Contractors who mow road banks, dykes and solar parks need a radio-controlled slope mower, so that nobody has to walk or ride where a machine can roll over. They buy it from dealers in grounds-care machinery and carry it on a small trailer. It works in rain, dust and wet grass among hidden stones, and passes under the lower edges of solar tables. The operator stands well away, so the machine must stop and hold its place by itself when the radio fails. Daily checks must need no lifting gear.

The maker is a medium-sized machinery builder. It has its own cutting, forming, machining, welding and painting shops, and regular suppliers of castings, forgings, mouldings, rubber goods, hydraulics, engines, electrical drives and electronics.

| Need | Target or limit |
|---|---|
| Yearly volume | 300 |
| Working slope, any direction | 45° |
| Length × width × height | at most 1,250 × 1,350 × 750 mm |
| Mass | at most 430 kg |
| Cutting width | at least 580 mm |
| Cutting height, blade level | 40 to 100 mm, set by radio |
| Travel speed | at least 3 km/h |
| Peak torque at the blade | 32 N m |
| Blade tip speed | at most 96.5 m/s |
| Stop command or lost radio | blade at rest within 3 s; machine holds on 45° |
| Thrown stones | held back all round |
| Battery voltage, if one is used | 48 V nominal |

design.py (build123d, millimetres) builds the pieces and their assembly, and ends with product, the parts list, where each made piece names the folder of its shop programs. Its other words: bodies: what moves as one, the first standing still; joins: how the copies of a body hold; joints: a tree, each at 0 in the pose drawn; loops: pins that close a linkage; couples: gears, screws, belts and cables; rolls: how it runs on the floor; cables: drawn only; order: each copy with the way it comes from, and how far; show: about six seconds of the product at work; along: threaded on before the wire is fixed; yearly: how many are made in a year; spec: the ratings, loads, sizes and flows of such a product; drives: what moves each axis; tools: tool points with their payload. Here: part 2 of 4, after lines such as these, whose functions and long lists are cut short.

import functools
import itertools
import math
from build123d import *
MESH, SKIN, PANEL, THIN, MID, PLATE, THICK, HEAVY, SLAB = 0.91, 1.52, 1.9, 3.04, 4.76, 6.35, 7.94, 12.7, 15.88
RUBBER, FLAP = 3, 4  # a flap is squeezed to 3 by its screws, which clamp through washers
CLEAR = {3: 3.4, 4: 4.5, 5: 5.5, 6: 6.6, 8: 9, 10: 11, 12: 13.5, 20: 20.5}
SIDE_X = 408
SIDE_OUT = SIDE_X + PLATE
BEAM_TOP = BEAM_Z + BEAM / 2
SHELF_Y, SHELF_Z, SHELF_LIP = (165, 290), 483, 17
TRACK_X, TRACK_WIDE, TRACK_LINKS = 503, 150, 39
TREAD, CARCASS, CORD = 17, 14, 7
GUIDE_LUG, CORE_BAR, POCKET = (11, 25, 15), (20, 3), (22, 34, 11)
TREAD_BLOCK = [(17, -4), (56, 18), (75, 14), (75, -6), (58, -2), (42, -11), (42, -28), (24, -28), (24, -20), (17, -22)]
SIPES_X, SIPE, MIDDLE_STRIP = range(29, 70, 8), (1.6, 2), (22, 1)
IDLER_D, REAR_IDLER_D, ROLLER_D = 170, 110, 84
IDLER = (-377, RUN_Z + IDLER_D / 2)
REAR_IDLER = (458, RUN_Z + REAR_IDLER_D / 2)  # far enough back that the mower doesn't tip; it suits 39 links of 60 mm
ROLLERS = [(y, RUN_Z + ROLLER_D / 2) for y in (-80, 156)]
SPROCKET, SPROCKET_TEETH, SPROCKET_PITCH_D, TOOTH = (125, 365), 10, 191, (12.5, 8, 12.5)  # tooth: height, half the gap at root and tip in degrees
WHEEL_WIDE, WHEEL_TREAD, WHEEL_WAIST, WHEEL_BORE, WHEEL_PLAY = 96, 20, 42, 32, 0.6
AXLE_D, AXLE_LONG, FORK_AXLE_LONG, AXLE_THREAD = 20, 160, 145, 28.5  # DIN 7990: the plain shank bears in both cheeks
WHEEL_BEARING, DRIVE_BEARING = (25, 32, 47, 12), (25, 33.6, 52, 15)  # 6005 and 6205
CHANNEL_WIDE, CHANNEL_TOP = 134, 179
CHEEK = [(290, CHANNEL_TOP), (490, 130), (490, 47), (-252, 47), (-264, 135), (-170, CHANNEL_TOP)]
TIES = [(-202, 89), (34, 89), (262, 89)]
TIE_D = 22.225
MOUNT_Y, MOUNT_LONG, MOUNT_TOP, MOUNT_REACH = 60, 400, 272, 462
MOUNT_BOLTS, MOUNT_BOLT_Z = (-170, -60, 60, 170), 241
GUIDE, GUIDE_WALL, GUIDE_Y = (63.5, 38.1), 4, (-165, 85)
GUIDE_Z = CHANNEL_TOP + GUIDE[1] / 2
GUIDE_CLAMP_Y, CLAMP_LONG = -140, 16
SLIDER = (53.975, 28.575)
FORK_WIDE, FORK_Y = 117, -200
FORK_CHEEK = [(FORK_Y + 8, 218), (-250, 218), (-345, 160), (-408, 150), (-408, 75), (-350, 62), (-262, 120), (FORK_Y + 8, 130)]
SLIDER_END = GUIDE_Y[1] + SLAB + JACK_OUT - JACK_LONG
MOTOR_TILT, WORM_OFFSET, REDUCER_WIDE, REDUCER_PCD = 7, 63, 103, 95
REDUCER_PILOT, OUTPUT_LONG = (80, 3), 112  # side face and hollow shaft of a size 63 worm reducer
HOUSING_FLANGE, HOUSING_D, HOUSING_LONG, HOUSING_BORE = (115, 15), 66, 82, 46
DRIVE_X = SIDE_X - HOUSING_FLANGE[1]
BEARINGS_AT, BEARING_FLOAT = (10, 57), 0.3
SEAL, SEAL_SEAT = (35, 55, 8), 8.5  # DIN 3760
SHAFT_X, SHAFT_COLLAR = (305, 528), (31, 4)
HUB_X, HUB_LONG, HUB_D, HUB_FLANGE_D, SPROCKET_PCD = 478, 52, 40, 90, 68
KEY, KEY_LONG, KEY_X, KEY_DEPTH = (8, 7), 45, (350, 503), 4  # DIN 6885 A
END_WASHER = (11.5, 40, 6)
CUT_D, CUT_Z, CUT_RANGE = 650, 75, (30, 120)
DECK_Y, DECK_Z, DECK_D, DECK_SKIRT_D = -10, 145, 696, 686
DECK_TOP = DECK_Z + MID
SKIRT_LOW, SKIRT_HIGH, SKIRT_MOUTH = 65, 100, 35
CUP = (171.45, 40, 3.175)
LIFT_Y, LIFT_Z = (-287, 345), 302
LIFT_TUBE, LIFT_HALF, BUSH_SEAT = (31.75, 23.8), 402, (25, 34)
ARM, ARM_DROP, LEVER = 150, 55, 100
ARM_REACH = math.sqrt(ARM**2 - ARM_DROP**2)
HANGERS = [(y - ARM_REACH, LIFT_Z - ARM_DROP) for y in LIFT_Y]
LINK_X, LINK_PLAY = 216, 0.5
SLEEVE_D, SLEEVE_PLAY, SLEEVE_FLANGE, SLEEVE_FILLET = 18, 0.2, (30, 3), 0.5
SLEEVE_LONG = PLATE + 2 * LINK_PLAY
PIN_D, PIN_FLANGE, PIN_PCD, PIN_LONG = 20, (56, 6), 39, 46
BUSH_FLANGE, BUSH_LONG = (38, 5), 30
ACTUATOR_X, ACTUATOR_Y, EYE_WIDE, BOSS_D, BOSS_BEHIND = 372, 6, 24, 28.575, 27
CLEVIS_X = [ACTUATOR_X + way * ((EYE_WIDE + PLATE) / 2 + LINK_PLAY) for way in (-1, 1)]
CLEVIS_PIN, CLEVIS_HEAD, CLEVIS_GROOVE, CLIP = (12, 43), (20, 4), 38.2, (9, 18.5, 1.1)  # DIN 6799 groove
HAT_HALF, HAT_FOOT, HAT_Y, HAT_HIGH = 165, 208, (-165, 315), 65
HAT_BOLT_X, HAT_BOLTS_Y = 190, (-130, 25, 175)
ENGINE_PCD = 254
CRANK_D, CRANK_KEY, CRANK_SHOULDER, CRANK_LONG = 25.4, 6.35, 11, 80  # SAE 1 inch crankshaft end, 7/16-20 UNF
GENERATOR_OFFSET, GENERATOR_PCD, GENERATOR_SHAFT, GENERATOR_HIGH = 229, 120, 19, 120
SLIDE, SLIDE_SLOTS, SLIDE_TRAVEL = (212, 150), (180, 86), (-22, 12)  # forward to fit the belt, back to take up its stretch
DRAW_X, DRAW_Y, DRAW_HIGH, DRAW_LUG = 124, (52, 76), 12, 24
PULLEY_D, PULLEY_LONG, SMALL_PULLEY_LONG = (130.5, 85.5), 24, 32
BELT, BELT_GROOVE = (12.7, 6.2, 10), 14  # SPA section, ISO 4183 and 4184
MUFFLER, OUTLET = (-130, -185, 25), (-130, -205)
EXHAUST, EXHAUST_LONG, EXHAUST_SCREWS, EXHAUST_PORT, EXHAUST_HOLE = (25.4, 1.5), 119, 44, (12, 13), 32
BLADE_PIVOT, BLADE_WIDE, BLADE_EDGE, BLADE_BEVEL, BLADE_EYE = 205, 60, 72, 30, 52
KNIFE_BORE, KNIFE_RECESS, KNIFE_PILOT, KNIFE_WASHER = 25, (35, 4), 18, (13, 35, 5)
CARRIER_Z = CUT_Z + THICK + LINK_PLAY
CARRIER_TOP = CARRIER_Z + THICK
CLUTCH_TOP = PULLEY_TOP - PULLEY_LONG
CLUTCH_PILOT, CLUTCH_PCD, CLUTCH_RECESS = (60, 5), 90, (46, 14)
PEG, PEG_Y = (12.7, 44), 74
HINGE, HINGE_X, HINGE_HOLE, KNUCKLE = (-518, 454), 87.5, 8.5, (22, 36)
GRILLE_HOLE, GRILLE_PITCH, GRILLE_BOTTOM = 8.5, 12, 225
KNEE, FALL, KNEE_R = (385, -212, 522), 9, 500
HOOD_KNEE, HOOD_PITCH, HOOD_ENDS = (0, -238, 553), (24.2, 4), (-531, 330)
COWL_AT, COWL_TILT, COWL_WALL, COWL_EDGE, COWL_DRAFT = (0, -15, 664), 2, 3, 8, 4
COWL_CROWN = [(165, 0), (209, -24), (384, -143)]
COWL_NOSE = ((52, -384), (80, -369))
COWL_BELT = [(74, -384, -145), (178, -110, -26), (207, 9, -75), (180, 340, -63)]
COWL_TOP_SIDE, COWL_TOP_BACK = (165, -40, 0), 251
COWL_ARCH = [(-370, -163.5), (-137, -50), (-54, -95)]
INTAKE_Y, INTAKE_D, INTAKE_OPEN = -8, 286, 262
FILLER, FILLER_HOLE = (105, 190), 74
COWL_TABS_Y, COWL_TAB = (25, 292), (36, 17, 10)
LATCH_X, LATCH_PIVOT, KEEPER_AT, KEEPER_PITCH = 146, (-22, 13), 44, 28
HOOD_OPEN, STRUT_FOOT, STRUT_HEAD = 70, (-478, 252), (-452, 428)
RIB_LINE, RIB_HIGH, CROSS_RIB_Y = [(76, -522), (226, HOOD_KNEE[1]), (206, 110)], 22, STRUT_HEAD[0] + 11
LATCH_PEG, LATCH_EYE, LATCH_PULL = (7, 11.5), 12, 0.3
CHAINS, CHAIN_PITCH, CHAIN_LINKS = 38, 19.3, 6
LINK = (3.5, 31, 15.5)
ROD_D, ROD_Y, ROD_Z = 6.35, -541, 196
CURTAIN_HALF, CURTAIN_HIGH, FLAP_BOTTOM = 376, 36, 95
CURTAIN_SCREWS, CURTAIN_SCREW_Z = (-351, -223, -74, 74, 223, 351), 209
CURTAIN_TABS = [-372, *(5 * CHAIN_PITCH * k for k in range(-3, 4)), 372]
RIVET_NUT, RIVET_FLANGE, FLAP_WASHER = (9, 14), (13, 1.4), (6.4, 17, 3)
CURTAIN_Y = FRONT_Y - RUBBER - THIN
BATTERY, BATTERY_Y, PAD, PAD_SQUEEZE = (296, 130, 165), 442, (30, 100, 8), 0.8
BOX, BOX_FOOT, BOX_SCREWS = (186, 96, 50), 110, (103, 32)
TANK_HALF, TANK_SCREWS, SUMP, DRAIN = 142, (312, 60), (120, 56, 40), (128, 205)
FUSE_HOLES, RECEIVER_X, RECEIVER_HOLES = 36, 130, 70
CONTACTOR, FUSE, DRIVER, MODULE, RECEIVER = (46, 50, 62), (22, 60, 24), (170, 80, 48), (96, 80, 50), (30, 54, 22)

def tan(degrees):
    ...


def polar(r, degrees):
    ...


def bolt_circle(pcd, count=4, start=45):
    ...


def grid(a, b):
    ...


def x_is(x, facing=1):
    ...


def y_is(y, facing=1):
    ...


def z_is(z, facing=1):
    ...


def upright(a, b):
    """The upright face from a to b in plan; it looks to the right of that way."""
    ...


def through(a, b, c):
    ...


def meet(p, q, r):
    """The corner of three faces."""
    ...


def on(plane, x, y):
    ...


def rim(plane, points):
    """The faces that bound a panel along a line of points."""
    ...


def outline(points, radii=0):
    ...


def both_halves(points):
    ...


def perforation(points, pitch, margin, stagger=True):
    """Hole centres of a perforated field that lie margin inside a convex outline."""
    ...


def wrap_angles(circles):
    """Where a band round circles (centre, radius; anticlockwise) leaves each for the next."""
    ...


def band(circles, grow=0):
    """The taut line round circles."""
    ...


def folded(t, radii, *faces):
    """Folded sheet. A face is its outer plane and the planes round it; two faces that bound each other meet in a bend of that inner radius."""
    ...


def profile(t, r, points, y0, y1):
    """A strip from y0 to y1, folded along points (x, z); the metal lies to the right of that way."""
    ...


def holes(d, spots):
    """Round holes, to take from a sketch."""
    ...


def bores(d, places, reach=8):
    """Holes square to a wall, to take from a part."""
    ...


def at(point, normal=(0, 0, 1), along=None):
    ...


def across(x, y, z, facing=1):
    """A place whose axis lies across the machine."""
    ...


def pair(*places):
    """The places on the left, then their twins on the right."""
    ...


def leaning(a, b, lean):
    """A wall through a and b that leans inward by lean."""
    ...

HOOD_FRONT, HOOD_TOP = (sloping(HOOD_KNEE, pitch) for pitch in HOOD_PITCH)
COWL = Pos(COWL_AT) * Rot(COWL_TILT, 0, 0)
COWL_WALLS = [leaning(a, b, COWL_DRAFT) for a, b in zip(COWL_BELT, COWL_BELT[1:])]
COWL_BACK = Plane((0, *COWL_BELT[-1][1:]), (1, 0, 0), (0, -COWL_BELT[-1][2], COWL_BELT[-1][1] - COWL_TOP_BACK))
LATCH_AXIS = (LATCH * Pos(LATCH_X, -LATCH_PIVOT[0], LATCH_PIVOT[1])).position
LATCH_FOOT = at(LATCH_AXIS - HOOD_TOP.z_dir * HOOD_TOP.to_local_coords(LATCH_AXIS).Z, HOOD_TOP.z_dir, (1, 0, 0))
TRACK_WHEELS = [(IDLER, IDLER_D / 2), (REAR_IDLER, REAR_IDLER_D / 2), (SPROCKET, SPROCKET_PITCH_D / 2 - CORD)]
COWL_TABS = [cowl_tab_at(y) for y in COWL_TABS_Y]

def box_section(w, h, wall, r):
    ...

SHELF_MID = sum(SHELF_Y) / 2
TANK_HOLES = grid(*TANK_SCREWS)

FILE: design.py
def make_knuckle():
    d, long = KNUCKLE
    with BuildPart() as part:
        Cylinder(d / 2, long)
        Hole(HINGE_HOLE / 2)
        chamfer(part.edges().filter_by(GeomType.CIRCLE), 0.5)
    return part.part


KNUCKLE_LIFT = HOOD_FRONT.to_local_coords(Vector(0, *HINGE)).Z


def make_hinge_leaf():
    with BuildPart() as part:
        with BuildSketch():
            Rectangle(KNUCKLE[1] - 4, KNUCKLE_LIFT - KNUCKLE[0] / 2, align=(Align.CENTER, Align.MIN))
        extrude(amount=MID / 2, both=True)
    return part.part


KNEE_AXIS = meet(HOOD_FRONT.offset(-SKIN - KNEE_R), HOOD_TOP.offset(-SKIN - KNEE_R), x_is(0))
KNEE_ENDS = [(KNEE_AXIS + face.z_dir * KNEE_R).Y for face in (HOOD_FRONT, HOOD_TOP)]
RIBS = [upright(a, b) for a, b in zip(RIB_LINE, RIB_LINE[1:])]


def under_hood(y):
    if KNEE_ENDS[0] < y < KNEE_ENDS[1]:
        return KNEE_AXIS.Z + math.sqrt(KNEE_R**2 - (y - KNEE_AXIS.Y) ** 2)
    return on((HOOD_FRONT if y < KNEE_AXIS.Y else HOOD_TOP).offset(-SKIN), 0, y).Z


def hood_rib(k):
    """A strip on edge under the hood, from its far end to the middle of the knee, where it is butted to the other."""
    plane, far = RIBS[k], RIB_LINE[2 * k][1]
    knee = HOOD_KNEE[1] + (2 * k - 1) * THIN / 8
    top = [((y - plane.origin.Y) / plane.x_dir.Y, under_hood(y - abs(plane.z_dir.Y) * THIN / 2))
           for y in (far, KNEE_ENDS[k], (KNEE_ENDS[k] + knee) / 2, knee)]
    with BuildPart() as part:
        with BuildSketch():
            with BuildLine():
                ThreePointArc(*top[1:])
                Polyline(top[-1], *((u, z - RIB_HIGH) for u, z in (top[-1], top[0])), *top[:2])
            make_face()
        extrude(amount=THIN / 2, both=True)
    return part.part


def make_front_rib():
    return hood_rib(0)


def make_rear_rib():
    return hood_rib(1)


def make_cross_rib():
    half = meet(RIBS[0].offset(-THIN / 2), y_is(CROSS_RIB_Y), z_is(0)).X
    with BuildPart() as part:
        with BuildSketch():
            Rectangle(2 * half, RIB_HIGH + 3, align=(Align.CENTER, Align.MAX))
        extrude(amount=-THIN)
    return part.part


def make_strut_head():
    root = [(y - STRUT_HEAD[0], under_hood(y) - STRUT_HEAD[1]) for y in (STRUT_HEAD[0] - 40, CROSS_RIB_Y)]
    with BuildPart() as part:
        with BuildSketch(Plane.YZ):
            add(outline([*root, (root[1][0], -11), (-9, -11)], [0, 0, 9, 9]))
            Circle(3, mode=Mode.SUBTRACT)
        extrude(amount=HEAVY)
    return part.part


@functools.cache
def cowl_core():
    """The cowl's faces, drawn in by its edge radius."""
    (r0, z0), mid, (r1, z1) = COWL_CROWN
    arc = Edge.make_three_point_arc((r0, z0), mid, (r1, z1))
    centre, radius = arc.arc_center, arc.radius - COWL_EDGE
    crown = [(centre.X + math.sqrt(radius**2 - (z - centre.Y) ** 2), z) for z in (-COWL_EDGE, -100, -230)]
    left = [leaning(*((*p, COWL_BELT[0][2]) for p in COWL_NOSE), COWL_DRAFT), *COWL_WALLS, through(COWL_BELT[2], COWL_BELT[3], COWL_TOP_SIDE)]
    ends = [Plane((0, *COWL_BELT[k][1:]), z_dir=(0, way, tan(COWL_DRAFT))) for k, way in ((0, -1), (-1, 1))]
    with BuildPart() as part:
        with BuildSketch(Plane.XZ) as section:
            with BuildLine():
                ThreePointArc(*crown)
                Polyline(crown[-1], (0, crown[-1][1]), (0, crown[0][1]), crown[0])
            make_face()
        revolve(axis=Axis.Z, revolution_arc=-180)
        extrude(part.faces().filter_by(Axis.Y), amount=400, dir=(0, 1, 0))
        for plane in [*left, *(Plane(pair(p.location)[1]) for p in left), *ends, COWL_BACK]:
            split(bisect_by=plane.offset(-COWL_EDGE), keep=Keep.BOTTOM)
    return part.part.solid()


@functools.cache
def cowl_body(wall):
    return cowl_core().offset_3d([], COWL_EDGE - wall, kind=Kind.ARC)


COWL_SEAT = Plane(COWL.inverse() * HOOD_TOP.offset(1.5).location)
COWL_TRIM = [(-420, COWL_ARCH[0][1]), *COWL_ARCH[:2], *((y, on(COWL_SEAT, 0, y).Z) for y in (COWL_ARCH[2][0], 380))]
COWL_TRIM_RADII = [0, 30, 60, 15, 0]
COWL_FILLER = tuple((COWL.inverse() * Pos(*FILLER, COWL_AT[2] + 7)).position)[:2]
COWL_SCREWS = pair(COWL.inverse() * COWL_TABS[1])
KEEPER_SCREWS = pair(*(COWL_BACK.location * Pos(LATCH_X, -KEEPER_AT + v) for v in (-KEEPER_PITCH / 2, KEEPER_PITCH / 2)))


def cowl_scrap():
    """What is trimmed off under the rim."""
    with BuildPart() as part:
        with BuildSketch(Plane.YZ):
            add(outline([*COWL_TRIM, (COWL_TRIM[-1][0], -300), (COWL_TRIM[0][0], -300)], [*COWL_TRIM_RADII, 0, 0]))
        extrude(amount=300, both=True)
    return part.part


def make_cowl():
    with BuildPart() as part:
        add(cowl_body(0))
        add(cowl_body(COWL_WALL), mode=Mode.SUBTRACT)
        add(cowl_scrap(), mode=Mode.SUBTRACT)
        add(bores(INTAKE_OPEN, [Pos(0, INTAKE_Y)]) + bores(FILLER_HOLE, [Pos(*COWL_FILLER)]), mode=Mode.SUBTRACT)
        add(bores(CLEAR[5] + 1, COWL_SCREWS) + bores(CLEAR[5], KEEPER_SCREWS, 5), mode=Mode.SUBTRACT)
    return part.part


def make_intake():
    reach = INTAKE_OPEN / 2
    field = [p for p in perforation([(-reach, -reach), (reach, -reach), (reach, reach), (-reach, reach)], GRILLE_PITCH, 0, False)
             if 14 < math.hypot(*p) < reach - 4]
    with BuildPart() as part:
        with BuildSketch():
            Circle(INTAKE_D / 2)
            add(holes(GRILLE_HOLE, field) + holes(4, bolt_circle(14, 2, -45)), mode=Mode.SUBTRACT)
        extrude(amount=MESH)
    return part.part


def make_cowl_tab():
    long, high, hole = COWL_TAB
    with BuildPart() as part:
        with BuildSketch():
            add(outline([(-hole, -long / 2), (high - hole, -long / 2), (high - hole, long / 2), (-hole, long / 2)], [0, 4, 4, 0]))
            Circle(2.5, mode=Mode.SUBTRACT)
        extrude(amount=-MID)
    return part.part


def make_latch_base():
    high = (LATCH_AXIS - LATCH_FOOT.position).length
    with BuildPart() as part:
        with BuildSketch():
            RectangleRounded(54, 20, 5)
            add(holes(CLEAR[5], [(-21, 0), (21, 0)]), mode=Mode.SUBTRACT)
        extrude(amount=3)
        with BuildSketch(Plane.YZ):
            add(outline([(-8, 3), (8, 3), (7, high + 7), (-7, high + 7)], [0, 0, 6, 6]))
        extrude(amount=14, both=True)
        with Locations((0, 0, 3)):
            Box(21, 20, 40, align=(Align.CENTER, Align.CENTER, Align.MIN), mode=Mode.SUBTRACT)
        add(bores(5, [across(0, 0, high)], 12))
    return part.part


def make_latch_strap():
    peg = LATCH_PIVOT[0] - KEEPER_AT
    with BuildPart() as part:
        with BuildSketch(Plane.XY.offset(-4.5)):
            add(outline(both_halves([(10, 0), (10, -90), (29, -94), (29, -118)]), [0, 3, 8, 8, 8, 8, 3, 0]))
            add(holes(LATCH_EYE, [(0, peg + (LATCH_EYE - LATCH_PEG[0]) / 2 + LATCH_PULL)]), mode=Mode.SUBTRACT)  # drawn tight on the peg
        extrude(amount=9)
        add(bores(13, [across(0, 0, 0)], 10))
        add(bores(5.2, [across(0, 0, 0)], 11), mode=Mode.SUBTRACT)
    return part.part


def make_latch_keeper():
    high = LATCH_PIVOT[1] - 4.5
    with BuildPart() as part:
        with BuildSketch():
            RectangleRounded(16, KEEPER_PITCH + 14, 5)
            add(holes(5, [(0, -KEEPER_PITCH / 2), (0, KEEPER_PITCH / 2)]), mode=Mode.SUBTRACT)
        extrude(amount=high)
        Cylinder(LATCH_PEG[0] / 2, high + 9, align=(Align.CENTER, Align.CENTER, Align.MIN))
        with Locations((0, 0, high + 10)):
            Cylinder(LATCH_PEG[1] / 2, 2)
    return part.part


# ================================================================ chain curtain
def make_curtain_rail():
    with BuildPart() as part:
        with BuildSketch():
            with Locations((0, BEAM_TOP - 1 - CURTAIN_HIGH / 2)):
                RectangleRounded(2 * CURTAIN_HALF, CURTAIN_HIGH, 2)
            add(holes(CLEAR[6], [(x, CURTAIN_SCREW_Z) for x in CURTAIN_SCREWS]), mode=Mode.SUBTRACT)
        extrude(amount=THIN)
    return part.part


def make_front_flap():
    with BuildPart() as part:
        with BuildSketch():
            add(outline(both_halves([(CURTAIN_HALF - 4, FLAP_BOTTOM), (CURTAIN_HALF - 4, BEAM_TOP - 2)]), 3))
            add(holes(RIVET_FLANGE[0] + 0.5, [(x, CURTAIN_SCREW_Z) for x in CURTAIN_SCREWS]), mode=Mode.SUBTRACT)
        extrude(amount=FLAP)
    return part.part


def make_rod_lug():
    back = CURTAIN_Y - ROD_Y
    with BuildPart() as part:
        with BuildSketch(Plane.YZ):
            add(outline([(back, -9), (back, 22), (-8, 8), (-8, -9)], [0, 0, 6, 6]))
            Circle(ROD_D / 2 + 0.5, mode=Mode.SUBTRACT)
        extrude(amount=THIN / 2, both=True)
    return part.part


ROD_HALF = CURTAIN_TABS[-1] + THIN / 2 + 6


def make_chain_rod():
    with BuildPart() as part:
        Cylinder(ROD_D / 2, 2 * ROD_HALF)
    return part.part


def make_rod_cap():
    with BuildPart() as part:
        Cylinder(6.5, 7.5, align=(Align.CENTER, Align.CENTER, Align.MIN))
        fillet(part.edges().sort_by(Axis.Z)[-1], 3)
        Cylinder(ROD_D / 2 - 0.04, 6, align=(Align.CENTER, Align.CENTER, Align.MIN), mode=Mode.SUBTRACT)
    return part.part


def make_chain():
    wire, pitch, wide = LINK
    r = (wide - wire) / 2
    with BuildPart() as link:
        with BuildSketch(Plane.XY.shift_origin((0, r, 0))):
            Circle(wire / 2)
        sweep(path=Plane.YZ * band([((0, -(pitch + wire) / 2 + r), r), ((0, (pitch + wire) / 2 - r), r)]))
    with BuildPart() as part:
        for k in range(CHAIN_LINKS):
            add(link.part.moved(Pos(0, 0, ROD_D / 2 - pitch / 2 - k * (pitch + 0.4)) * Rot(0, 0, 90 * k)), clean=False)
    return part.part


# ================================================================ track units
def track_stations():
    """Each link of the track: its place on the inner face and the way out; the first lies on top of the sprocket."""
    angles, pieces = wrap_angles(TRACK_WHEELS), []
    for k, (centre, r) in enumerate(TRACK_WHEELS):
        turn = (angles[k] - angles[k - 1]) % 360
        ahead, s = TRACK_WHEELS[(k + 1) % 3]
        pieces.append((math.radians(turn) * (r + CORD), centre, r, angles[k - 1], turn))
        pieces.append((math.sqrt(math.dist(centre, ahead) ** 2 - (r - s) ** 2), centre, r, angles[k], 0))
    length = sum(piece[0] for piece in pieces)
    start = sum(piece[0] for piece in pieces[:4]) + math.radians((90 - angles[1]) % 360) * SPROCKET_PITCH_D / 2
    for n in range(TRACK_LINKS):
        s = (start + n * length / TRACK_LINKS) % length
        for long, centre, r, angle, turn in pieces:
            if s < long:
                angle += turn * s / long
                spot = Vector(centre) + Vector(polar(r, angle)) + Vector(polar(0 if turn else s, angle + 90))
                yield at((0, spot.X, spot.Y), (0, *polar(1, angle)), (1, 0, 0))
                break
            s -= long


def make_track():
    inner, outer, high = GUIDE_LUG
    stations = list(track_stations())
    with BuildPart() as link:
        with BuildSketch(Plane.XY.offset(CARCASS - 5)):
            add([outline(TREAD_BLOCK[::-1]), outline([(-x, y) for x, y in TREAD_BLOCK])])
        extrude(amount=TREAD + 6, taper=7)
        with Locations(*((side * x, 0, CARCASS + TREAD) for side in (1, -1) for x in SIPES_X)):
            Box(SIPE[0], 60, 2 * SIPE[1], mode=Mode.SUBTRACT)
        with Locations((0, 0, CARCASS + MIDDLE_STRIP[1])):  # the mould's seam across the middle strip
            Box(MIDDLE_STRIP[0] - 2, 1.5, 1.5)
        with BuildSketch(Plane.XZ):  # guide lugs on the core bar
            add(outline(both_halves([(outer + 1, 3), (outer - 3, -high), (inner + 3, -high), (inner, -CORE_BAR[1])])))
        extrude(amount=CORE_BAR[0] / 2, both=True)
    with BuildPart() as part:
        with BuildSketch(Plane.YZ):
            add(Face(band(TRACK_WHEELS, CARCASS), [band(TRACK_WHEELS)]))
        extrude(amount=TRACK_WIDE / 2, both=True)
        with BuildSketch(Plane.YZ):
            add(Face(band(TRACK_WHEELS, CARCASS + MIDDLE_STRIP[1]), [band(TRACK_WHEELS, CORD)]))
        extrude(amount=MIDDLE_STRIP[0] / 2, both=True)
        add([solid.moved(place) for place in stations for solid in link.solids()], clean=False)
        between = [at((a.position + b.position) / 2, Plane(a).z_dir + Plane(b).z_dir, (1, 0, 0))
                   for a, b in zip(stations, [*stations[1:], stations[0]])]
        add([Solid.make_box(POCKET[0], POCKET[1], 20, Plane(place * Pos(-POCKET[0] / 2, -POCKET[1] / 2, POCKET[2] - 18))) for place in between],
            mode=Mode.SUBTRACT, clean=False)
        with BuildSketch(Plane.YZ):
            add(Face(band(TRACK_WHEELS, CARCASS + TREAD)))
        extrude(amount=TRACK_WIDE, both=True, mode=Mode.INTERSECT, clean=False)
    return part.part


def make_track_beam():
    top = z_is(CHANNEL_TOP)
    cheeks = [x_is(side * CHANNEL_WIDE / 2, side) for side in (1, -1)]
    with BuildPart() as part:
        add(folded(PLATE, 8, (top, [cheeks[0], y_is(CHEEK[0][0]), cheeks[1], y_is(CHEEK[-1][0])]),
                   *((cheek, [top, *rim(cheek, [(cheek.origin.X, *p)
                           for p in [CHEEK[0], (CHEEK[0][0], CHANNEL_TOP - 15), *CHEEK[1:-1], (CHEEK[-1][0], CHANNEL_TOP - 15), CHEEK[-1]]])])
                           for cheek in cheeks)))
        fillet([e for e in part.edges().filter_by(Axis.X) if e.center().Z < CHANNEL_TOP - 30], 18)
        with BuildSketch(Plane.YZ):
            add(holes(CLEAR[20], [REAR_IDLER, *ROLLERS]) + holes(CLEAR[12], TIES))
        extrude(amount=CHANNEL_WIDE, both=True, mode=Mode.SUBTRACT)
    return part.part


def make_track_mount():
    with BuildPart() as part:
        add(profile(PLATE, 11, [(MOUNT_REACH - SIDE_OUT, 0), (0, 0), (0, MOUNT_TOP - CHANNEL_TOP)], -MOUNT_LONG / 2, MOUNT_LONG / 2))
        add(bores(CLEAR[12], [across(0, y, MOUNT_BOLT_Z - CHANNEL_TOP) for y in MOUNT_BOLTS]), mode=Mode.SUBTRACT)
    return part.part


def make_guide_tube():
    with BuildPart() as part:
        with BuildSketch():
            add(box_section(*GUIDE, GUIDE_WALL, 6))
        extrude(amount=GUIDE_Y[1] - GUIDE_Y[0])
        add(bores(CLEAR[10], [at((0, GUIDE[1] / 2, GUIDE_Y[1] - GUIDE_CLAMP_Y), (0, 1, 0))]), mode=Mode.SUBTRACT)
    return part.part


def make_guide_end():
    with BuildPart() as part:
        with BuildSketch():
            add(outline(both_halves([(GUIDE[0] / 2 + 5, -GUIDE[1] / 2), (GUIDE[0] / 2 + 5, GUIDE[1] / 2 + 5)]), [0, 6, 6, 0]))
            Circle(8, mode=Mode.SUBTRACT)
        extrude(amount=SLAB)
    return part.part


def make_slider():
    with BuildPart() as part:
        with BuildSketch():
            RectangleRounded(*SLIDER, 2)
        extrude(amount=SLIDER_END - FORK_Y)
    return part.part


def make_fork_cheek():
    with BuildPart() as part:
        with BuildSketch(Plane.YZ):
            add(outline(FORK_CHEEK, [5, 20, 20, 20, 20, 20, 20, 5]))
            add(holes(CLEAR[20], [IDLER]), mode=Mode.SUBTRACT)
        extrude(amount=PLATE / 2, both=True)
    return part.part


def make_fork_bridge():
    with BuildPart() as part:
        with BuildSketch():
            with Locations((0, FORK_CHEEK[0][1] - GUIDE_Z - 2)):
                Rectangle(FORK_WIDE - 2 * PLATE, 76, align=(Align.CENTER, Align.MAX))
        extrude(amount=HEAVY)
    return part.part


def turned(*section):
    """A round piece from its half section (diameter, z)."""
    with BuildPart() as part:
        with BuildSketch(Plane.XZ):
            add(outline([(d / 2, z) for d, z in section]))
        revolve(axis=Axis.Z)
    return part.part


def ring(bore, d, long, edge=0.5):
    with BuildPart() as part:
        Cylinder(d / 2, long, align=(Align.CENTER, Align.CENTER, Align.MIN))
        Hole(bore / 2)
        if edge:
            chamfer(part.edges().filter_by(GeomType.CIRCLE), edge)
    return part.part


def wheel_waist(d):
    return max(WHEEL_WAIST, d - 60)


def wheel(d):
    """Twin treads that run either side of the guide lugs, on two pressed-in bearings."""
    _, _, outside, wide = WHEEL_BEARING
    half, seat, waist = WHEEL_WIDE / 2, outside - 0.02, wheel_waist(d)
    floor = half - wide - 0.1  # the spacer tube sets the bearings, so that the nuts don't preload them
    side = [(WHEEL_BORE, floor - 1), (outside - 6, floor - 1), (outside - 6, floor), (seat, floor), (seat, half - 1), (seat + 2, half),
            (d - 4, half), (d, half - 2), (d, half - WHEEL_TREAD), (waist, half - WHEEL_TREAD)]
    return turned(*side, *((x, -z) for x, z in reversed(side)))


def make_front_idler():
    return wheel(IDLER_D)


def make_rear_idler():
    return wheel(REAR_IDLER_D)


def make_roller():
    return wheel(ROLLER_D)


SPACER = (AXLE_D + 0.5, WHEEL_BORE - 1)


def make_bearing_tube():
    """The wheel's bore centres it for the axle."""
    return ring(*SPACER, WHEEL_WIDE - 2 * WHEEL_BEARING[3], 1)


def top_hat(across_cheeks):
    """A spacer whose spigot stays in the bearing while the wheel goes in between the cheeks."""
    (bore, d), spigot, deep = SPACER, WHEEL_BEARING[0] - 0.04, WHEEL_BEARING[3] - 0.5
    long = (across_cheeks - WHEEL_WIDE - WHEEL_PLAY) / 2 - PLATE
    return turned((bore + 1, -deep), (spigot - 1, -deep), (spigot, 0.5 - deep), (spigot, 0), (d, 0), (d, long - 1), (d - 2, long), (bore + 1, long),
                  (bore, long - 0.5), (bore, 0.5 - deep))


def make_wheel_spacer():
    return top_hat(CHANNEL_WIDE)


def make_fork_spacer():
    return top_hat(FORK_WIDE)


TIE_THREAD, TIE_DRILL = 22, 28


def make_tie_bar():
    half = CHANNEL_WIDE / 2 - PLATE
    side = [(0, half - TIE_DRILL), (10.2, half - TIE_DRILL), (10.2, half - TIE_THREAD), (12, half - TIE_THREAD), (12, half), (TIE_D - 1, half),
            (TIE_D, half - 0.5)]
    return turned(*side, *((d, -z) for d, z in reversed(side)))


# ================================================================ track drive
BEARINGS_END = BEARINGS_AT[1] + DRIVE_BEARING[3]


def make_bearing_housing():
    """Registers on the reducer's pilot. One bearing goes in at each end, and the seal from outside."""
    (flange, thick), (pilot, high), seat = HOUSING_FLANGE, REDUCER_PILOT, DRIVE_BEARING[2]
    inner, outer, seal_floor = BEARINGS_AT[0] + DRIVE_BEARING[3], BEARINGS_AT[1] - BEARING_FLOAT, HOUSING_LONG - SEAL_SEAT
    with BuildPart() as part:
        add(turned((pilot + 1, 0), (flange - 2, 0), (flange, 1), (flange, thick - 1), (flange - 2, thick), (HOUSING_D, thick),
                   (HOUSING_D, HOUSING_LONG - 2), (HOUSING_D - 4, HOUSING_LONG), (SEAL[1] + 1, HOUSING_LONG), (SEAL[1], HOUSING_LONG - 1.4),
                   (SEAL[1], seal_floor), (seat + 1, seal_floor), (seat, seal_floor - 0.5), (seat, outer), (HOUSING_BORE, outer),
                   (HOUSING_BORE, inner), (seat, inner), (seat, high + 1), (seat + 1, high + 0.5), (pilot, high + 0.5), (pilot, 0.5)))
        with PolarLocations(REDUCER_PCD / 2, 4, 45):
            Hole(CLEAR[8] / 2)
        with PolarLocations(REDUCER_PCD / 2, 4):
            Hole(4)
    return part.part


SHAFT_THREAD, SHAFT_DRILL = 22, 28


def make_drive_shaft():
    """Its end bolt clamps hub, sleeve, bearings and spacer against the collar; the inner end floats in the reducer."""
    d, (start, end), (collar, wide) = DRIVE_BEARING[0], (x - DRIVE_X for x in SHAFT_X), SHAFT_COLLAR
    slip, seat = d - 0.03, d + 0.01
    with BuildPart() as part:
        add(turned((0, start), (slip - 2, start), (slip, start + 2), (slip, BEARINGS_AT[0] - wide), (collar, BEARINGS_AT[0] - wide),
                   (collar, BEARINGS_AT[0]), (seat, BEARINGS_AT[0]), (seat, BEARINGS_END), (slip, BEARINGS_END + 0.5), (slip, end - 1),
                   (slip - 2, end), (10, end), (10, end - SHAFT_THREAD), (8.5, end - SHAFT_THREAD), (8.5, end - SHAFT_DRILL), (0, end - SHAFT_DRILL)))
        with BuildSketch(Plane.YZ.offset(d / 2 - KEY_DEPTH)):
            with Locations(*((0, x - DRIVE_X) for x in KEY_X)):
                SlotOverall(KEY_LONG, KEY[0], rotation=90)
        extrude(amount=KEY[1], mode=Mode.SUBTRACT)
    return part.part


DRIVE_SPACER = (25.4, 31)


def make_drive_spacer():
    return ring(*DRIVE_SPACER, BEARINGS_AT[1] - BEARINGS_AT[0] - DRIVE_BEARING[3])

def make_seal_sleeve():
    """The long chamfer leads it through the seal's lips."""
    bore, d, long = DRIVE_BEARING[0] + 0.1, SEAL[0], HUB_X - DRIVE_X - BEARINGS_END
    return turned((bore + 1, 0), (d - 2, 0), (d, 2), (d, long - 0.5), (d - 1, long), (bore + 1, long), (bore, long - 0.5), (bore, 0.5))


KEYWAY_TO = DRIVE_BEARING[0] / 2 - KEY_DEPTH + KEY[1] + 0.3


def make_sprocket_hub():
    bore, face = DRIVE_BEARING[0], TRACK_X - SLAB / 2 - HUB_X
    with BuildPart() as part:
        add(turned((bore + 1, 0), (HUB_FLANGE_D - 2, 0), (HUB_FLANGE_D, 1), (HUB_FLANGE_D, face), (HUB_D, face), (HUB_D, HUB_LONG - 1),
                   (HUB_D - 2, HUB_LONG), (bore, HUB_LONG), (bore, 0.5)))
        with PolarLocations(SPROCKET_PCD / 2, 4, 45):
            Hole(5)
        Box(KEYWAY_TO, KEY[0], 2 * HUB_LONG, align=(Align.MIN, Align.CENTER, Align.CENTER), mode=Mode.SUBTRACT)
    return part.part


def make_sprocket():
    seat = SPROCKET_PITCH_D / 2 - CORD - CORE_BAR[1]
    high, root, tip = TOOTH
    corner, pitch = seat / math.cos(math.radians(root)), 360 / SPROCKET_TEETH
    tooth = [(corner, root), (seat + high, tip), (seat + high, pitch - tip), (corner, pitch - root)]
    with BuildPart() as part:
        with BuildSketch():
            add(outline([polar(r, 90 + k * pitch + a) for k in range(SPROCKET_TEETH) for r, a in tooth], 2))
            add(holes(HUB_D + 0.3, [(0, 0)]) + holes(26, bolt_circle(122, 5, 0)) + holes(11.5, bolt_circle(SPROCKET_PCD)), mode=Mode.SUBTRACT)
        extrude(amount=SLAB)
    return part.part


def make_end_washer():
    return ring(*END_WASHER)


def key(wide, high, long):
    with BuildPart() as part:
        with BuildSketch(Plane.YZ):
            SlotOverall(long, wide, rotation=90)
        extrude(amount=high)
    return part.part


MOTOR_PLUG = (0, 145, WORM_OFFSET - 54)


def make_gearmotor_case():
    """Size 63 worm reducer with a 100 mm brushless motor and its brake."""
    half = REDUCER_WIDE / 2
    with BuildPart() as part:
        with BuildSketch(Plane.YZ):
            RectangleRounded(144, 144, 14)
            with Locations((0, WORM_OFFSET + 6)):
                RectangleRounded(144, 66, 10)
        extrude(amount=half - 8, both=True)
        add(bores(116, [across(0, 0, 0)], half) + bores(REDUCER_PILOT[0] - 0.04, [across(0, 0, 0)], half + REDUCER_PILOT[1]))
        with Locations(*((0, 0, -54 + 14 * k) for k in range(9))):
            with Locations((0, -72, 0)):
                Box(64, 8, 6, mode=Mode.SUBTRACT)
        for y0, y1, d in ((60, 86, 70), (86, 98, 100), (98, 250, 100), (250, 298, 90)):
            add(Solid.make_cylinder(d / 2, y1 - y0, Plane((0, y0, WORM_OFFSET), z_dir=(0, 1, 0))))
        with BuildSketch(Plane((0, 86, WORM_OFFSET), (1, 0, 0), (0, 1, 0))):
            RectangleRounded(102, 102, 12)
        extrude(amount=24)
        with Locations(MOTOR_PLUG):
            Box(44, 50, 24)
        add(bores(40.2, [across(0, 0, 0)], OUTPUT_LONG / 2) + bores(97, [across(0, 0, 0)], 12.1), mode=Mode.SUBTRACT)  # room for the worm wheel
        add(bores(8, [across(side * half, *p) for side in (1, -1) for p in bolt_circle(REDUCER_PCD)], 16), mode=Mode.SUBTRACT)
    return part.part


def make_gearmotor_output():
    with BuildPart() as part:
        Cylinder(20, OUTPUT_LONG)
        Hole(DRIVE_BEARING[0] / 2)
        chamfer(part.edges().filter_by(GeomType.CIRCLE), 1)
        add(ring(40, 96, 24, 0).moved(Pos(0, 0, -12)))
        Box(KEYWAY_TO, KEY[0], OUTPUT_LONG, align=(Align.MIN, Align.CENTER, Align.CENTER), mode=Mode.SUBTRACT)
    return part.part


# ================================================================ lift
def make_lift_shaft():
    with BuildPart() as part:
        Cylinder(LIFT_TUBE[0] / 2, 2 * LIFT_HALF)
        Hole(LIFT_TUBE[1] / 2)
        add(bores(BUSH_SEAT[0], [Pos(0, 0, side * LIFT_HALF) for side in (1, -1)], BUSH_SEAT[1]), mode=Mode.SUBTRACT)
    return part.part


def make_crank():
    hub, ends = ((0, 0), 30), [(-ARM_REACH, -ARM_DROP), (0, LEVER)]
    with BuildPart() as part:
        with BuildSketch(Plane.YZ):
            add([Face(band([hub, (end, 17)])) for end in ends])
            add(holes(LIFT_TUBE[0] + 0.2, [(0, 0)]) + holes(12.3, ends), mode=Mode.SUBTRACT)
        extrude(amount=PLATE / 2, both=True)
    return part.part


def make_lever():
    with BuildPart() as part:
        with BuildSketch(Plane.YZ):
            add(Face(band([((0, 0), 28), ((0, LEVER), 15)])))
            add(holes(LIFT_TUBE[0] + 0.2, [(0, 0)]) + holes(CLEVIS_PIN[0], [(0, LEVER)]), mode=Mode.SUBTRACT)
        extrude(amount=PLATE / 2, both=True)
    return part.part


def make_tie_rod():
    long = LIFT_Y[1] - LIFT_Y[0]
    with BuildPart() as part:
        with BuildSketch(Plane.YZ):
            with Locations((long / 2, 0)):
                SlotCenterToCenter(long, 36)
            add(holes(SLEEVE_D, [(0, 0), (long, 0)]), mode=Mode.SUBTRACT)
        extrude(amount=PLATE / 2, both=True)
    return part.part


def make_pivot_sleeve():
    flange, thick = SLEEVE_FLANGE
    d = SLEEVE_D - SLEEVE_PLAY
    with BuildPart() as part:
        with BuildSketch(Plane.XZ):
            section = [(12.2, 0), (d - 0.6, 0), (d, 0.3), (d, SLEEVE_LONG), (flange, SLEEVE_LONG), (flange, SLEEVE_LONG + thick),
                       (12.2, SLEEVE_LONG + thick)]
            add(outline([(x / 2, z) for x, z in section], [0, 0, 0, SLEEVE_FILLET, 0, 0, 0]))
        revolve(axis=Axis.Z)
    return part.part


def make_pivot_pin():
    flange, thick = PIN_FLANGE
    d = PIN_D - 0.04
    with BuildPart() as part:
        add(turned((0, -PIN_LONG), (d - 2, -PIN_LONG), (d, 1 - PIN_LONG), (d, 0), (flange, 0), (flange, thick - 1), (flange - 2, thick), (0, thick)))
        with PolarLocations(PIN_PCD / 2, 2):
            Hole(CLEAR[6] / 2)
    return part.part


def make_pivot_bush():
    flange, thick = BUSH_FLANGE
    bore, d = PIN_D + 0.3, BUSH_SEAT[0] + 0.08
    return turned((bore, -BUSH_LONG), (d - 1, -BUSH_LONG), (d, 1 - BUSH_LONG), (d, 0), (flange, 0), (flange, thick), (bore, thick))


def make_actuator_boss():
    with BuildPart() as part:
        Cylinder(BOSS_D / 2, SIDE_X - CLEVIS_X[0] + PLATE, align=(Align.CENTER, Align.CENTER, Align.MIN))
    return part.part


def make_actuator_lug():
    with BuildPart() as part:
        with BuildSketch(Plane.YZ):
            add(Face(band([((0, 0), 13), ((BOSS_BEHIND, 0), 21)])))
            add(holes(CLEVIS_PIN[0], [(0, 0)]) + holes(BOSS_D + 0.2, [(BOSS_BEHIND, 0)]), mode=Mode.SUBTRACT)
        extrude(amount=PLATE / 2, both=True)
    return part.part


def make_clevis_pin():
    (d, long), (head, high), (groove, _, thick) = CLEVIS_PIN, CLEVIS_HEAD, CLIP
    d, far = d - 0.1, CLEVIS_GROOVE + thick + 0.05
    return turned((0, -high), (head, -high), (head, 0), (d, 0), (d, CLEVIS_GROOVE), (groove, CLEVIS_GROOVE), (groove, far), (d, far), (d, long - 1),
                  (d - 2, long), (0, long))


def make_pin_clip():
    with BuildPart() as part:
        add(ring(*CLIP, 0))
        Box(CLIP[1], 7.5, 3 * CLIP[2], align=(Align.MIN, Align.CENTER, Align.CENTER), mode=Mode.SUBTRACT)
    return part.part


ACTUATOR_LONG = ACTUATOR_Y - LIFT_Y[0]


def make_actuator_case():
    with BuildPart() as part:
        with BuildSketch(Plane.XZ.offset(20)):
            add(Face(band([((0, 0), 21), ((0, 44), 21)])))
        extrude(amount=36)
        add([Solid.make_cylinder(r, long, Plane((0, -56, z), z_dir=(0, -1, 0))) for r, long, z in ((18, 178, 0), (20, 100, 44))])
        with BuildSketch(Plane.YZ):
            add(outline([(-21, -11), (11, -11), (11, 11), (-21, 11)], [0, 10, 10, 0]))
            Circle(6.05, mode=Mode.SUBTRACT)
        extrude(amount=EYE_WIDE / 2, both=True)
        add(Solid.make_cylinder(10.05, 170, Plane((0, -64, 0), z_dir=(0, -1, 0))), mode=Mode.SUBTRACT)
    return part.part


def make_actuator_rod():
    with BuildPart() as part:
        add(Solid.make_cylinder(10, 190, Plane((0, 7, 0), z_dir=(0, 1, 0))))
        add(bores(24, [across(0, 0, 0)], EYE_WIDE / 2))
        add(bores(12.1, [across(0, 0, 0)], EYE_WIDE), mode=Mode.SUBTRACT)
    return part.part


# ================================================================ deck
HAT_BOLTS = [(side * HAT_BOLT_X, y) for side in (1, -1) for y in HAT_BOLTS_Y]
SLIDE_BOLTS = [(u, GENERATOR_OFFSET + sum(SLIDE_TRAVEL) / 2 + v) for u, v in grid(*SLIDE_SLOTS)]
SLIDE_SLOT = SLIDE_TRAVEL[1] - SLIDE_TRAVEL[0]


def make_deck_top():
    with BuildPart() as part:
        with BuildSketch():
            Circle(DECK_D / 2)
            add(holes(CUP[0] - 2 * CUP[2] - 2, [(0, 0)]) + holes(CLEAR[10], HAT_BOLTS) + holes(EXHAUST_HOLE, [OUTLET]), mode=Mode.SUBTRACT)
        extrude(amount=MID)
    return part.part


def make_deck_skirt():
    r = DECK_SKIRT_D / 2
    with BuildPart() as part:
        Cylinder(r, DECK_Z - SKIRT_LOW, align=(Align.CENTER, Align.CENTER, Align.MAX))
        Hole(r - THIN)
        with BuildSketch(Plane.XY.offset(SKIRT_HIGH - DECK_Z)):  # the grass goes in at the front; all round the rest, the rim is below the knives
            add(outline([(0, 0), polar(2 * r, 270 - SKIRT_MOUTH), polar(2 * r, 270 + SKIRT_MOUTH)]))
        extrude(amount=-DECK_Z, mode=Mode.SUBTRACT)
    return part.part


def make_deck_rail():
    (front, z), (rear, _) = HANGERS
    reach = math.sqrt((DECK_D / 2) ** 2 - (LINK_X + PLATE) ** 2) - 10
    edge = [(DECK_Y - reach, DECK_TOP), (DECK_Y + reach, DECK_TOP), (rear + 20, z + 19), (rear - 20, z + 19), (rear - 70, DECK_TOP + 45),
            (-230, DECK_TOP + 45), (front + 15, z + 19), (front - 19, z + 19), (front - 19, z - 24)]
    with BuildPart() as part:
        with BuildSketch(Plane.YZ):
            add(outline(edge, [0, 0, 15, 15, 30, 60, 30, 15, 15]))
            add(holes(SLEEVE_D, HANGERS), mode=Mode.SUBTRACT)
        extrude(amount=PLATE / 2, both=True)
    return part.part


def make_wrap_cup():
    with BuildPart() as part:
        Cylinder(CUP[0] / 2, CUP[1], align=(Align.CENTER, Align.CENTER, Align.MAX))
        Hole(CUP[0] / 2 - CUP[2])
    return part.part


def make_engine_mount():
    half = [(HAT_HALF, HAT_HIGH), (HAT_HALF, MID), (HAT_FOOT, MID)]
    with BuildPart() as part:
        add(profile(MID, 5, [*((-x, z) for x, z in reversed(half)), *half], *HAT_Y))
        with BuildSketch(Plane.XY.offset(HAT_HIGH)):
            add(holes(60, [(0, 0)]) + holes(CLEAR[10], bolt_circle(ENGINE_PCD)) + holes(CLEAR[8], SLIDE_BOLTS) + holes(PEG[0] + 0.2, [(0, PEG_Y)]))
            with Locations((0, GENERATOR_OFFSET + sum(SLIDE_TRAVEL) / 2)):  # the generator's pulley and bolt heads go through
                RectangleRounded(106, 106 + SLIDE_SLOT, 10)
        extrude(amount=-MID, mode=Mode.SUBTRACT)
        add(bores(CLEAR[10], [Pos(*p) for p in HAT_BOLTS]), mode=Mode.SUBTRACT)
    return part.part


def make_clutch_peg():
    with BuildPart() as part:
        Cylinder(PEG[0] / 2, PEG[1], align=(Align.CENTER, Align.CENTER, Align.MAX))
    return part.part


def make_generator_slide():
    half, long = SLIDE[0] / 2, SLIDE[1] / 2
    ear, ear_end = DRAW_X + DRAW_LUG / 2 + 2, DRAW_Y[0] + THICK + 3
    with BuildPart() as part:
        with BuildSketch():
            add(outline([(-half, -long), (half, -long), (half, 0), (ear, ear_end - 30), (ear, ear_end), (half, ear_end), (half, long),
                         (-half, long)], [8, 8, 8, 8, 2, 2, 6, 8]))
            add(holes(36, [(0, 0)]) + holes(CLEAR[8], bolt_circle(GENERATOR_PCD)), mode=Mode.SUBTRACT)
            with Locations(*grid(*SLIDE_SLOTS)):
                SlotCenterToCenter(SLIDE_SLOT, CLEAR[8], rotation=90, mode=Mode.SUBTRACT)
        extrude(amount=MID)
    return part.part


def draw_lug(hole, high):
    with BuildPart() as part:
        with BuildSketch():
            add(outline(both_halves([(DRAW_LUG / 2, -high), (DRAW_LUG / 2, DRAW_LUG / 2)]), [0, 8, 8, 0]))
            Circle(hole / 2, mode=Mode.SUBTRACT)
        extrude(amount=-THICK)
    return part.part


def make_slide_lug():
    return draw_lug(8, DRAW_HIGH)


def make_draw_lug():
    return draw_lug(CLEAR[8], DRAW_HIGH + MID)


STARTER_MOTOR = (128, 108)
OUTLET_FACE = at((*OUTLET, MUFFLER[2]), (0, 0, -1), (1, 0, 0))
EXHAUST_HOLES = bolt_circle(EXHAUST_SCREWS, 2, 0)
EXHAUST_PORTS = [at((*p, EXHAUST_LONG - EXHAUST_PORT[1]), (*p, 0)) for p in bolt_circle(EXHAUST[0])]


def exhaust_flange():
    return Face(band([(EXHAUST_HOLES[0], 9), ((0, 1), 17), (EXHAUST_HOLES[1], 9), ((0, -1), 17)]))


def make_exhaust_flange():
    with BuildPart() as part:
        with BuildSketch():
            add(exhaust_flange())
            add(holes(EXHAUST[0] - 2 * EXHAUST[1], [(0, 0)]) + holes(CLEAR[6], EXHAUST_HOLES), mode=Mode.SUBTRACT)
        extrude(amount=MID)
    return part.part


def make_exhaust_pipe():
    """Leads the exhaust out of the body, down through the deck. Its four ports blow level under the steel, not at the ground."""
    with BuildPart() as part:
        add(ring(EXHAUST[0] - 2 * EXHAUST[1], EXHAUST[0], EXHAUST_LONG, 0))
        add(bores(EXHAUST_PORT[0], EXHAUST_PORTS, 5), mode=Mode.SUBTRACT)
    return part.part


def make_exhaust_cap():
    with BuildPart() as part:
        Cylinder(EXHAUST[0] / 2, PANEL, align=(Align.CENTER, Align.CENTER, Align.MIN))
    return part.part


def make_engine_block():
    low = (Align.CENTER, Align.CENTER, Align.MIN)
    with BuildPart() as part:
        with BuildSketch():  # sump and crankcase
            RectangleRounded(250, 260, 70)
        extrude(amount=172)
        with Locations((0, -170, 50)):  # cylinder, fins and rocker cover
            Box(96, 110, 122, align=low)
        with Locations(*((0, -146 - 11 * k, 42) for k in range(7))):
            Box(130, 4, 130, align=low)
        with BuildSketch(Plane.XZ.offset(220)):
            with Locations((0, 110)):
                RectangleRounded(104, 96, 20)
        extrude(amount=24)
        with BuildSketch(Plane.XY.offset(170)):  # blower housing and its screen
            add(Face(band([((0, 0), 165), ((0, -160), 72)])))
        extrude(amount=92)
        fillet(part.faces().sort_by(Axis.Z)[-1].edges(), 28)
        with Locations((0, 0, 262)):
            Cone(122, 108, 50, align=low)
        with Locations((*STARTER_MOTOR, 45)):
            Cylinder(36, 130, align=low)
        with BuildSketch(Plane.XY.offset(80)):  # carburettor and air cleaner
            with Locations((118, -170)):
                RectangleRounded(92, 110, 18)
        extrude(amount=120)
        with Locations(MUFFLER):  # muffler, header and outlet
            Cylinder(48, 165, align=low)
        add(Solid.make_cylinder(15, 90, Plane((*MUFFLER[:2], 110), z_dir=(1, 0, 0))))
        add(bores(EXHAUST[0] - 2 * EXHAUST[1], [OUTLET_FACE], 40) + bores(6, [OUTLET_FACE * Pos(*p) for p in EXHAUST_HOLES], 14), mode=Mode.SUBTRACT)
        with Locations((-122, 112, 60)):  # oil filler
            Cylinder(16, 150, align=low)
        add(bores(131, [Pos(0, 0, 85)], 35.1), mode=Mode.SUBTRACT)  # room for the crank webs
        add(bores(35.1, [Pos()], 150) + bores(10, [Pos(*p) for p in bolt_circle(ENGINE_PCD)], 25), mode=Mode.SUBTRACT)
    return part.part


CRANK_KEY_LONG, CRANK_THREAD = 66, 35
CRANK_KEYWAY = CRANK_D / 2 + CRANK_KEY / 2 + 0.2


def make_crankshaft():
    end = -CRANK_SHOULDER - CRANK_LONG
    with BuildPart() as part:
        add(turned((0, 149), (35, 149), (35, 120), (130, 120), (130, 50), (35, 50), (35, -CRANK_SHOULDER), (CRANK_D - 0.03, -CRANK_SHOULDER),
                   (CRANK_D - 0.03, end + 1), (CRANK_D - 2, end), (11.11, end), (11.11, end + CRANK_THREAD), (0, end + CRANK_THREAD)))
        add(key(CRANK_KEY, CRANK_KEY, CRANK_KEY_LONG).moved(CRANK_KEY_AT), mode=Mode.SUBTRACT)
    return part.part


def make_generator_case():
    with BuildPart() as part:
        Cylinder(75, GENERATOR_HIGH, align=(Align.CENTER, Align.CENTER, Align.MIN))
        fillet(part.edges().sort_by(Axis.Z)[-1], 14)
        with Locations((0, 0, GENERATOR_HIGH / 2)):
            with PolarLocations(75, 24):
                Box(12, 8, 70, mode=Mode.SUBTRACT)
        with Locations((0, 0, GENERATOR_HIGH + 11)):
            Box(50, 40, 24)
        add(bores(81, [Pos(0, 0, 65)], 35.1), mode=Mode.SUBTRACT)  # room for the rotor
        add(bores(25.1, [Pos()], 113) + bores(8, [Pos(*p) for p in bolt_circle(GENERATOR_PCD)], 18), mode=Mode.SUBTRACT)
    return part.part


GENERATOR_KEY = (6, 6, 22)
GENERATOR_KEY_AT = Pos(GENERATOR_SHAFT / 2 - 3.5, 0, 1 - CRANK_SHOULDER - SMALL_PULLEY_LONG / 2)
CRANK_KEY_AT = Pos((CRANK_D - CRANK_KEY) / 2, 0, -CRANK_SHOULDER - CRANK_LONG / 2)


def make_generator_rotor():
    end, d = 2 - CRANK_SHOULDER - SMALL_PULLEY_LONG, GENERATOR_SHAFT - 0.02
    with BuildPart() as part:
        add(turned((0, 112), (25, 112), (25, 100), (80, 100), (80, 30), (25, 30), (25, -CRANK_SHOULDER), (d, -CRANK_SHOULDER), (d, end), (10, end),
                   (10, end + 22), (0, end + 22)))
        add(key(*GENERATOR_KEY).moved(GENERATOR_KEY_AT), mode=Mode.SUBTRACT)
    return part.part


def pulley(d, long, above, bore, key_wide, key_to):
    top, low, deep = BELT
    root = top / 2 - (top - low) / 2 * BELT_GROOVE / deep
    rim_side = [(d, 9), (d, top / 2), (d - 2 * BELT_GROOVE, root)]
    with BuildPart() as part:
        add(turned((bore, above), (bore + 22, above), (bore + 22, 9), *rim_side, *((x, -z) for x, z in reversed(rim_side)), (bore + 22, -9),
                   (bore + 22, above - long), (bore, above - long)))
        Box(key_to, key_wide, 2 * long, align=(Align.MIN, Align.CENTER, Align.CENTER), mode=Mode.SUBTRACT)
    return part.part


def make_belt():
    top, low, deep = BELT
    path = band([((0, 0), PULLEY_D[0] / 2), ((0, GENERATOR_OFFSET), PULLEY_D[1] / 2)])
    with BuildPart() as part:
        with BuildSketch(Plane(path @ 0, Vector(0, 0, 1).cross(path % 0), path % 0)):
            add(outline([(0, -top / 2), (deep, -low / 2), (deep, low / 2), (0, top / 2)]))
        sweep(path=path)
    return part.part


CLUTCH_LONG = CLUTCH_TOP - CARRIER_TOP


def make_clutch_field():
    """The coil and the brake's shoe; a peg in its slot keeps it from turning."""
    with BuildPart() as part:
        add(turned((50.2, -2), (156, -2), (156, -6), (132, -6), (132, -30), (50.2, -30), (50.2, -22.1), (72.2, -22.1), (72.2, -7.9), (50.2, -7.9)))
        with Locations((0, PEG_Y + 5, -4)):
            Box(PEG[0] + 0.6, PEG[0] + 11, 5, mode=Mode.SUBTRACT)
    return part.part


def make_clutch_rotor():
    (pilot, high), (recess, deep) = CLUTCH_PILOT, CLUTCH_RECESS
    face = -CLUTCH_LONG
    with BuildPart() as part:
        add(turned((CRANK_D + 1, 0), (50, 0), (50, -8), (72, -8), (72, -22), (50, -22), (50, -31), (150, -31), (150, -68), (120, -68), (120, face),
                   (pilot, face), (pilot, face - high + 0.5), (pilot - 1, face - high), (recess, face - high), (recess, face + deep),
                   (CRANK_D, face + deep), (CRANK_D, -0.5)))
        add(bores(10, [Pos(*p, face) for p in bolt_circle(CLUTCH_PCD)], 16), mode=Mode.SUBTRACT)
        Box(CRANK_KEYWAY, CRANK_KEY, 2 * CLUTCH_LONG, align=(Align.MIN, Align.CENTER, Align.CENTER), mode=Mode.SUBTRACT)
    return part.part


def make_blade_carrier():
    with BuildPart() as part:
        with BuildSketch():
            add(Face(band([((-BLADE_PIVOT, 0), 32), ((0, -1), 70), ((BLADE_PIVOT, 0), 32), ((0, 1), 70)])))
            add(holes(CLUTCH_PILOT[0] + 0.3, [(0, 0)]) + holes(CLEAR[10], bolt_circle(CLUTCH_PCD)), mode=Mode.SUBTRACT)
            add(holes(KNIFE_PILOT, bolt_circle(2 * BLADE_PIVOT, 2, 0)), mode=Mode.SUBTRACT)
        extrude(amount=THICK)
    return part.part


KNIFE_SLEEVE_Z = CARRIER_Z - CUT_Z - 0.2
KNIFE_SLEEVE_ENDS = (-KNIFE_SLEEVE_Z, KNIFE_RECESS[1] - KNIFE_SLEEVE_Z - 0.5, THICK - 0.5)  # underside, top of the flange, end of the pilot
KNIFE_JOURNAL, KNIFE_SPIGOT = KNIFE_BORE - 0.3, KNIFE_PILOT - 0.04


def make_knife_sleeve():
    """Its pilot in the carrier takes the knife's pull; its flange and the screw's head lie sunk in the knife."""
    flange, pilot, head = KNIFE_RECESS[0] - 1, KNIFE_SPIGOT, COUNTERSUNK_HEAD
    low, seat, top = KNIFE_SLEEVE_ENDS
    section = [(KNIFE_JOURNAL, seat), (KNIFE_JOURNAL, 0), (pilot, 0), (pilot, top - 0.6), (pilot - 1.2, top), (12.2, top),
               (12.2, low + (head - 12.2) / 2), (head, low), (flange, low), (flange, seat)]
    with BuildPart() as part:
        with BuildSketch(Plane.XZ):
            add(outline([(d / 2, z) for d, z in section], [SLEEVE_FILLET, *[0] * (len(section) - 1)]))
        revolve(axis=Axis.Z)
    return part.part


BLADE_LONG = math.sqrt((CUT_D / 2) ** 2 - (BLADE_WIDE / 2) ** 2) - BLADE_PIVOT
BLADE_LAND = 0.4
BLADE_NECK = BLADE_LONG - BLADE_EDGE - 16


def make_blade_blank():
    """An eye, a neck in which the bevels run out, and the two edges."""
    half, eye = BLADE_WIDE / 2, BLADE_EYE / 2
    neck = half - (THICK - BLADE_LAND) / tan(BLADE_BEVEL) - 0.5
    side = [(-eye, eye), (14, eye), (BLADE_NECK - 3, neck), (BLADE_NECK + 8, neck), (BLADE_LONG - BLADE_EDGE, half), (BLADE_LONG, half)]
    radii = [22, 16, 6, 6, 0, 0]
    with BuildPart() as part:
        with BuildSketch():
            add(outline([*side, *((x, -y) for x, y in reversed(side))], [*radii, *reversed(radii)]))
            Circle(KNIFE_BORE / 2, mode=Mode.SUBTRACT)
        extrude(amount=THICK)
    return part.part


def make_blade():
    half = BLADE_WIDE / 2
    with BuildPart() as part:
        add(make_blade_blank())
        add(bores(KNIFE_RECESS[0], [Pos()], KNIFE_RECESS[1]), mode=Mode.SUBTRACT)
        with BuildSketch(Plane.YZ.offset(BLADE_NECK)):
            add([outline([(way * (half + 0.5), BLADE_LAND - 0.5 * tan(BLADE_BEVEL)), (way * (half + 0.5), BLADE_LAND + half * tan(BLADE_BEVEL) / 2),
                          (way * half / 2, BLADE_LAND + half * tan(BLADE_BEVEL) / 2)][::way]) for way in (1, -1)])
        extrude(amount=BLADE_LONG, dir=(1, 0, 0), mode=Mode.SUBTRACT)
    return part.part


# ================================================================ tank and electrics
TANK_TOP, TANK_NECK, SPILL_CUP = 636 - SHELF_Z, 18, (80, 12)


def make_tank():
    """Narrow, and drawn from a sump in the middle. A cup round the neck catches spills, and drains through a tube in the tank."""
    half, low = (SHELF_Y[1] - SHELF_Y[0]) / 2, (Align.CENTER, Align.CENTER, Align.MIN)
    wide, long, deep = SUMP
    with BuildPart() as part:
        with BuildSketch(Plane.XZ):
            add(outline(both_halves([(TANK_HALF, 0), (TANK_HALF, TANK_TOP)]), [6, 12, 12, 6]))
        extrude(amount=half - 8, both=True)
        with BuildSketch(Plane.YZ):
            add(outline([(-half, 0), (half, 0), (half, 110), (half - 8, 125), (half - 8, TANK_TOP), (-half - 18, TANK_TOP), (-half - 18, 100),
                         (-half, 80)], [6, 6, 8, 0, 0, 8, 8, 8]))
        extrude(amount=TANK_HALF - 14, both=True)
        with BuildSketch(Plane.XZ):
            add(outline(both_halves([(wide / 6, -deep), (wide / 2, 0)]), [6, 0, 0, 6]))
        extrude(amount=long / 2, both=True)
        add(Solid.make_cylinder(4, wide / 2, Plane((0, 0, 9 - deep), z_dir=(1, 0, 0))))
        add(Solid.make_cylinder(4, 16, Plane((DRAIN[0], DRAIN[1] - SHELF_MID, 0), z_dir=(0, 0, -1))))
        with BuildSketch():
            RectangleRounded(TANK_SCREWS[0] + 20, TANK_SCREWS[1] + 24, 8)
            add(holes(CLEAR[6], TANK_HOLES), mode=Mode.SUBTRACT)
        extrude(amount=5)
        with Locations((FILLER[0], FILLER[1] - SHELF_MID, TANK_TOP)):
            Cylinder(SPILL_CUP[0] / 2, 2 * SPILL_CUP[1])
            Cylinder(SPILL_CUP[0] / 2 - 2, SPILL_CUP[1], align=low, mode=Mode.SUBTRACT)
            Cylinder(21, TANK_NECK, align=low)
        add(bores(5, [Pos(DRAIN[0], DRAIN[1] - SHELF_MID, TANK_TOP / 2)], TANK_TOP), mode=Mode.SUBTRACT)
    return part.part


def make_fuel_cap():
    with BuildPart() as part:
        Cylinder(31, 26, align=(Align.CENTER, Align.CENTER, Align.MIN))
        fillet(part.edges().sort_by(Axis.Z)[-1], 4)
        with PolarLocations(33, 12):
            Cylinder(4, 60, mode=Mode.SUBTRACT)
        Cylinder(21, 8, align=(Align.CENTER, Align.CENTER, Align.MIN), mode=Mode.SUBTRACT)
    return part.part


def cased(size, foot=None, spots=(), hole=6, fins=0, studs=()):
    """A bought unit in its case: on a base plate with holes, with cooling fins or terminal studs on top."""
    low = (Align.CENTER, Align.CENTER, Align.MIN)
    with BuildPart() as part:
        with BuildSketch():
            RectangleRounded(size[0], size[1], 5)
        extrude(amount=size[2])
        if not fins:
            fillet(part.edges().group_by(Axis.Z)[-1], 3)
        else:
            with Locations((0, 0, size[2])):
                with GridLocations(0, size[1] / (fins + 1), 1, fins):
                    Box(size[0], size[1] / (fins + 1) / 2, 20, mode=Mode.SUBTRACT)
        if foot:
            with BuildSketch():
                RectangleRounded(*foot, 5)
                add(holes(CLEAR[hole], spots), mode=Mode.SUBTRACT)
            extrude(amount=4)
        for stud in studs:
            with Locations((*stud, size[2])):
                Cylinder(5, 7, align=low)
    return part.part


def small_case():
    return cased(FUSE, (FUSE_HOLES + 14, 24), bolt_circle(FUSE_HOLES, 2, 0), studs=[(0, -20), (0, 20)])


def make_battery_pad():
    with BuildPart() as part:
        with BuildSketch():
            RectangleRounded(*PAD[:2], 3)
        extrude(amount=PAD[2])
    return part.part


def hold_down(t, half, foot, high, wide):
    side = [(half, high), (half, t), (foot, t)]
    return profile(t, t, [*((-x, z) for x, z in reversed(side)), *side], -wide / 2, wide / 2)


BOX_HOLES = grid(2 * BOX_SCREWS[0], 2 * BOX_SCREWS[1])
RECEIVER_SCREWS = [(RECEIVER_X, v) for v in (-RECEIVER_HOLES / 2, RECEIVER_HOLES / 2)]
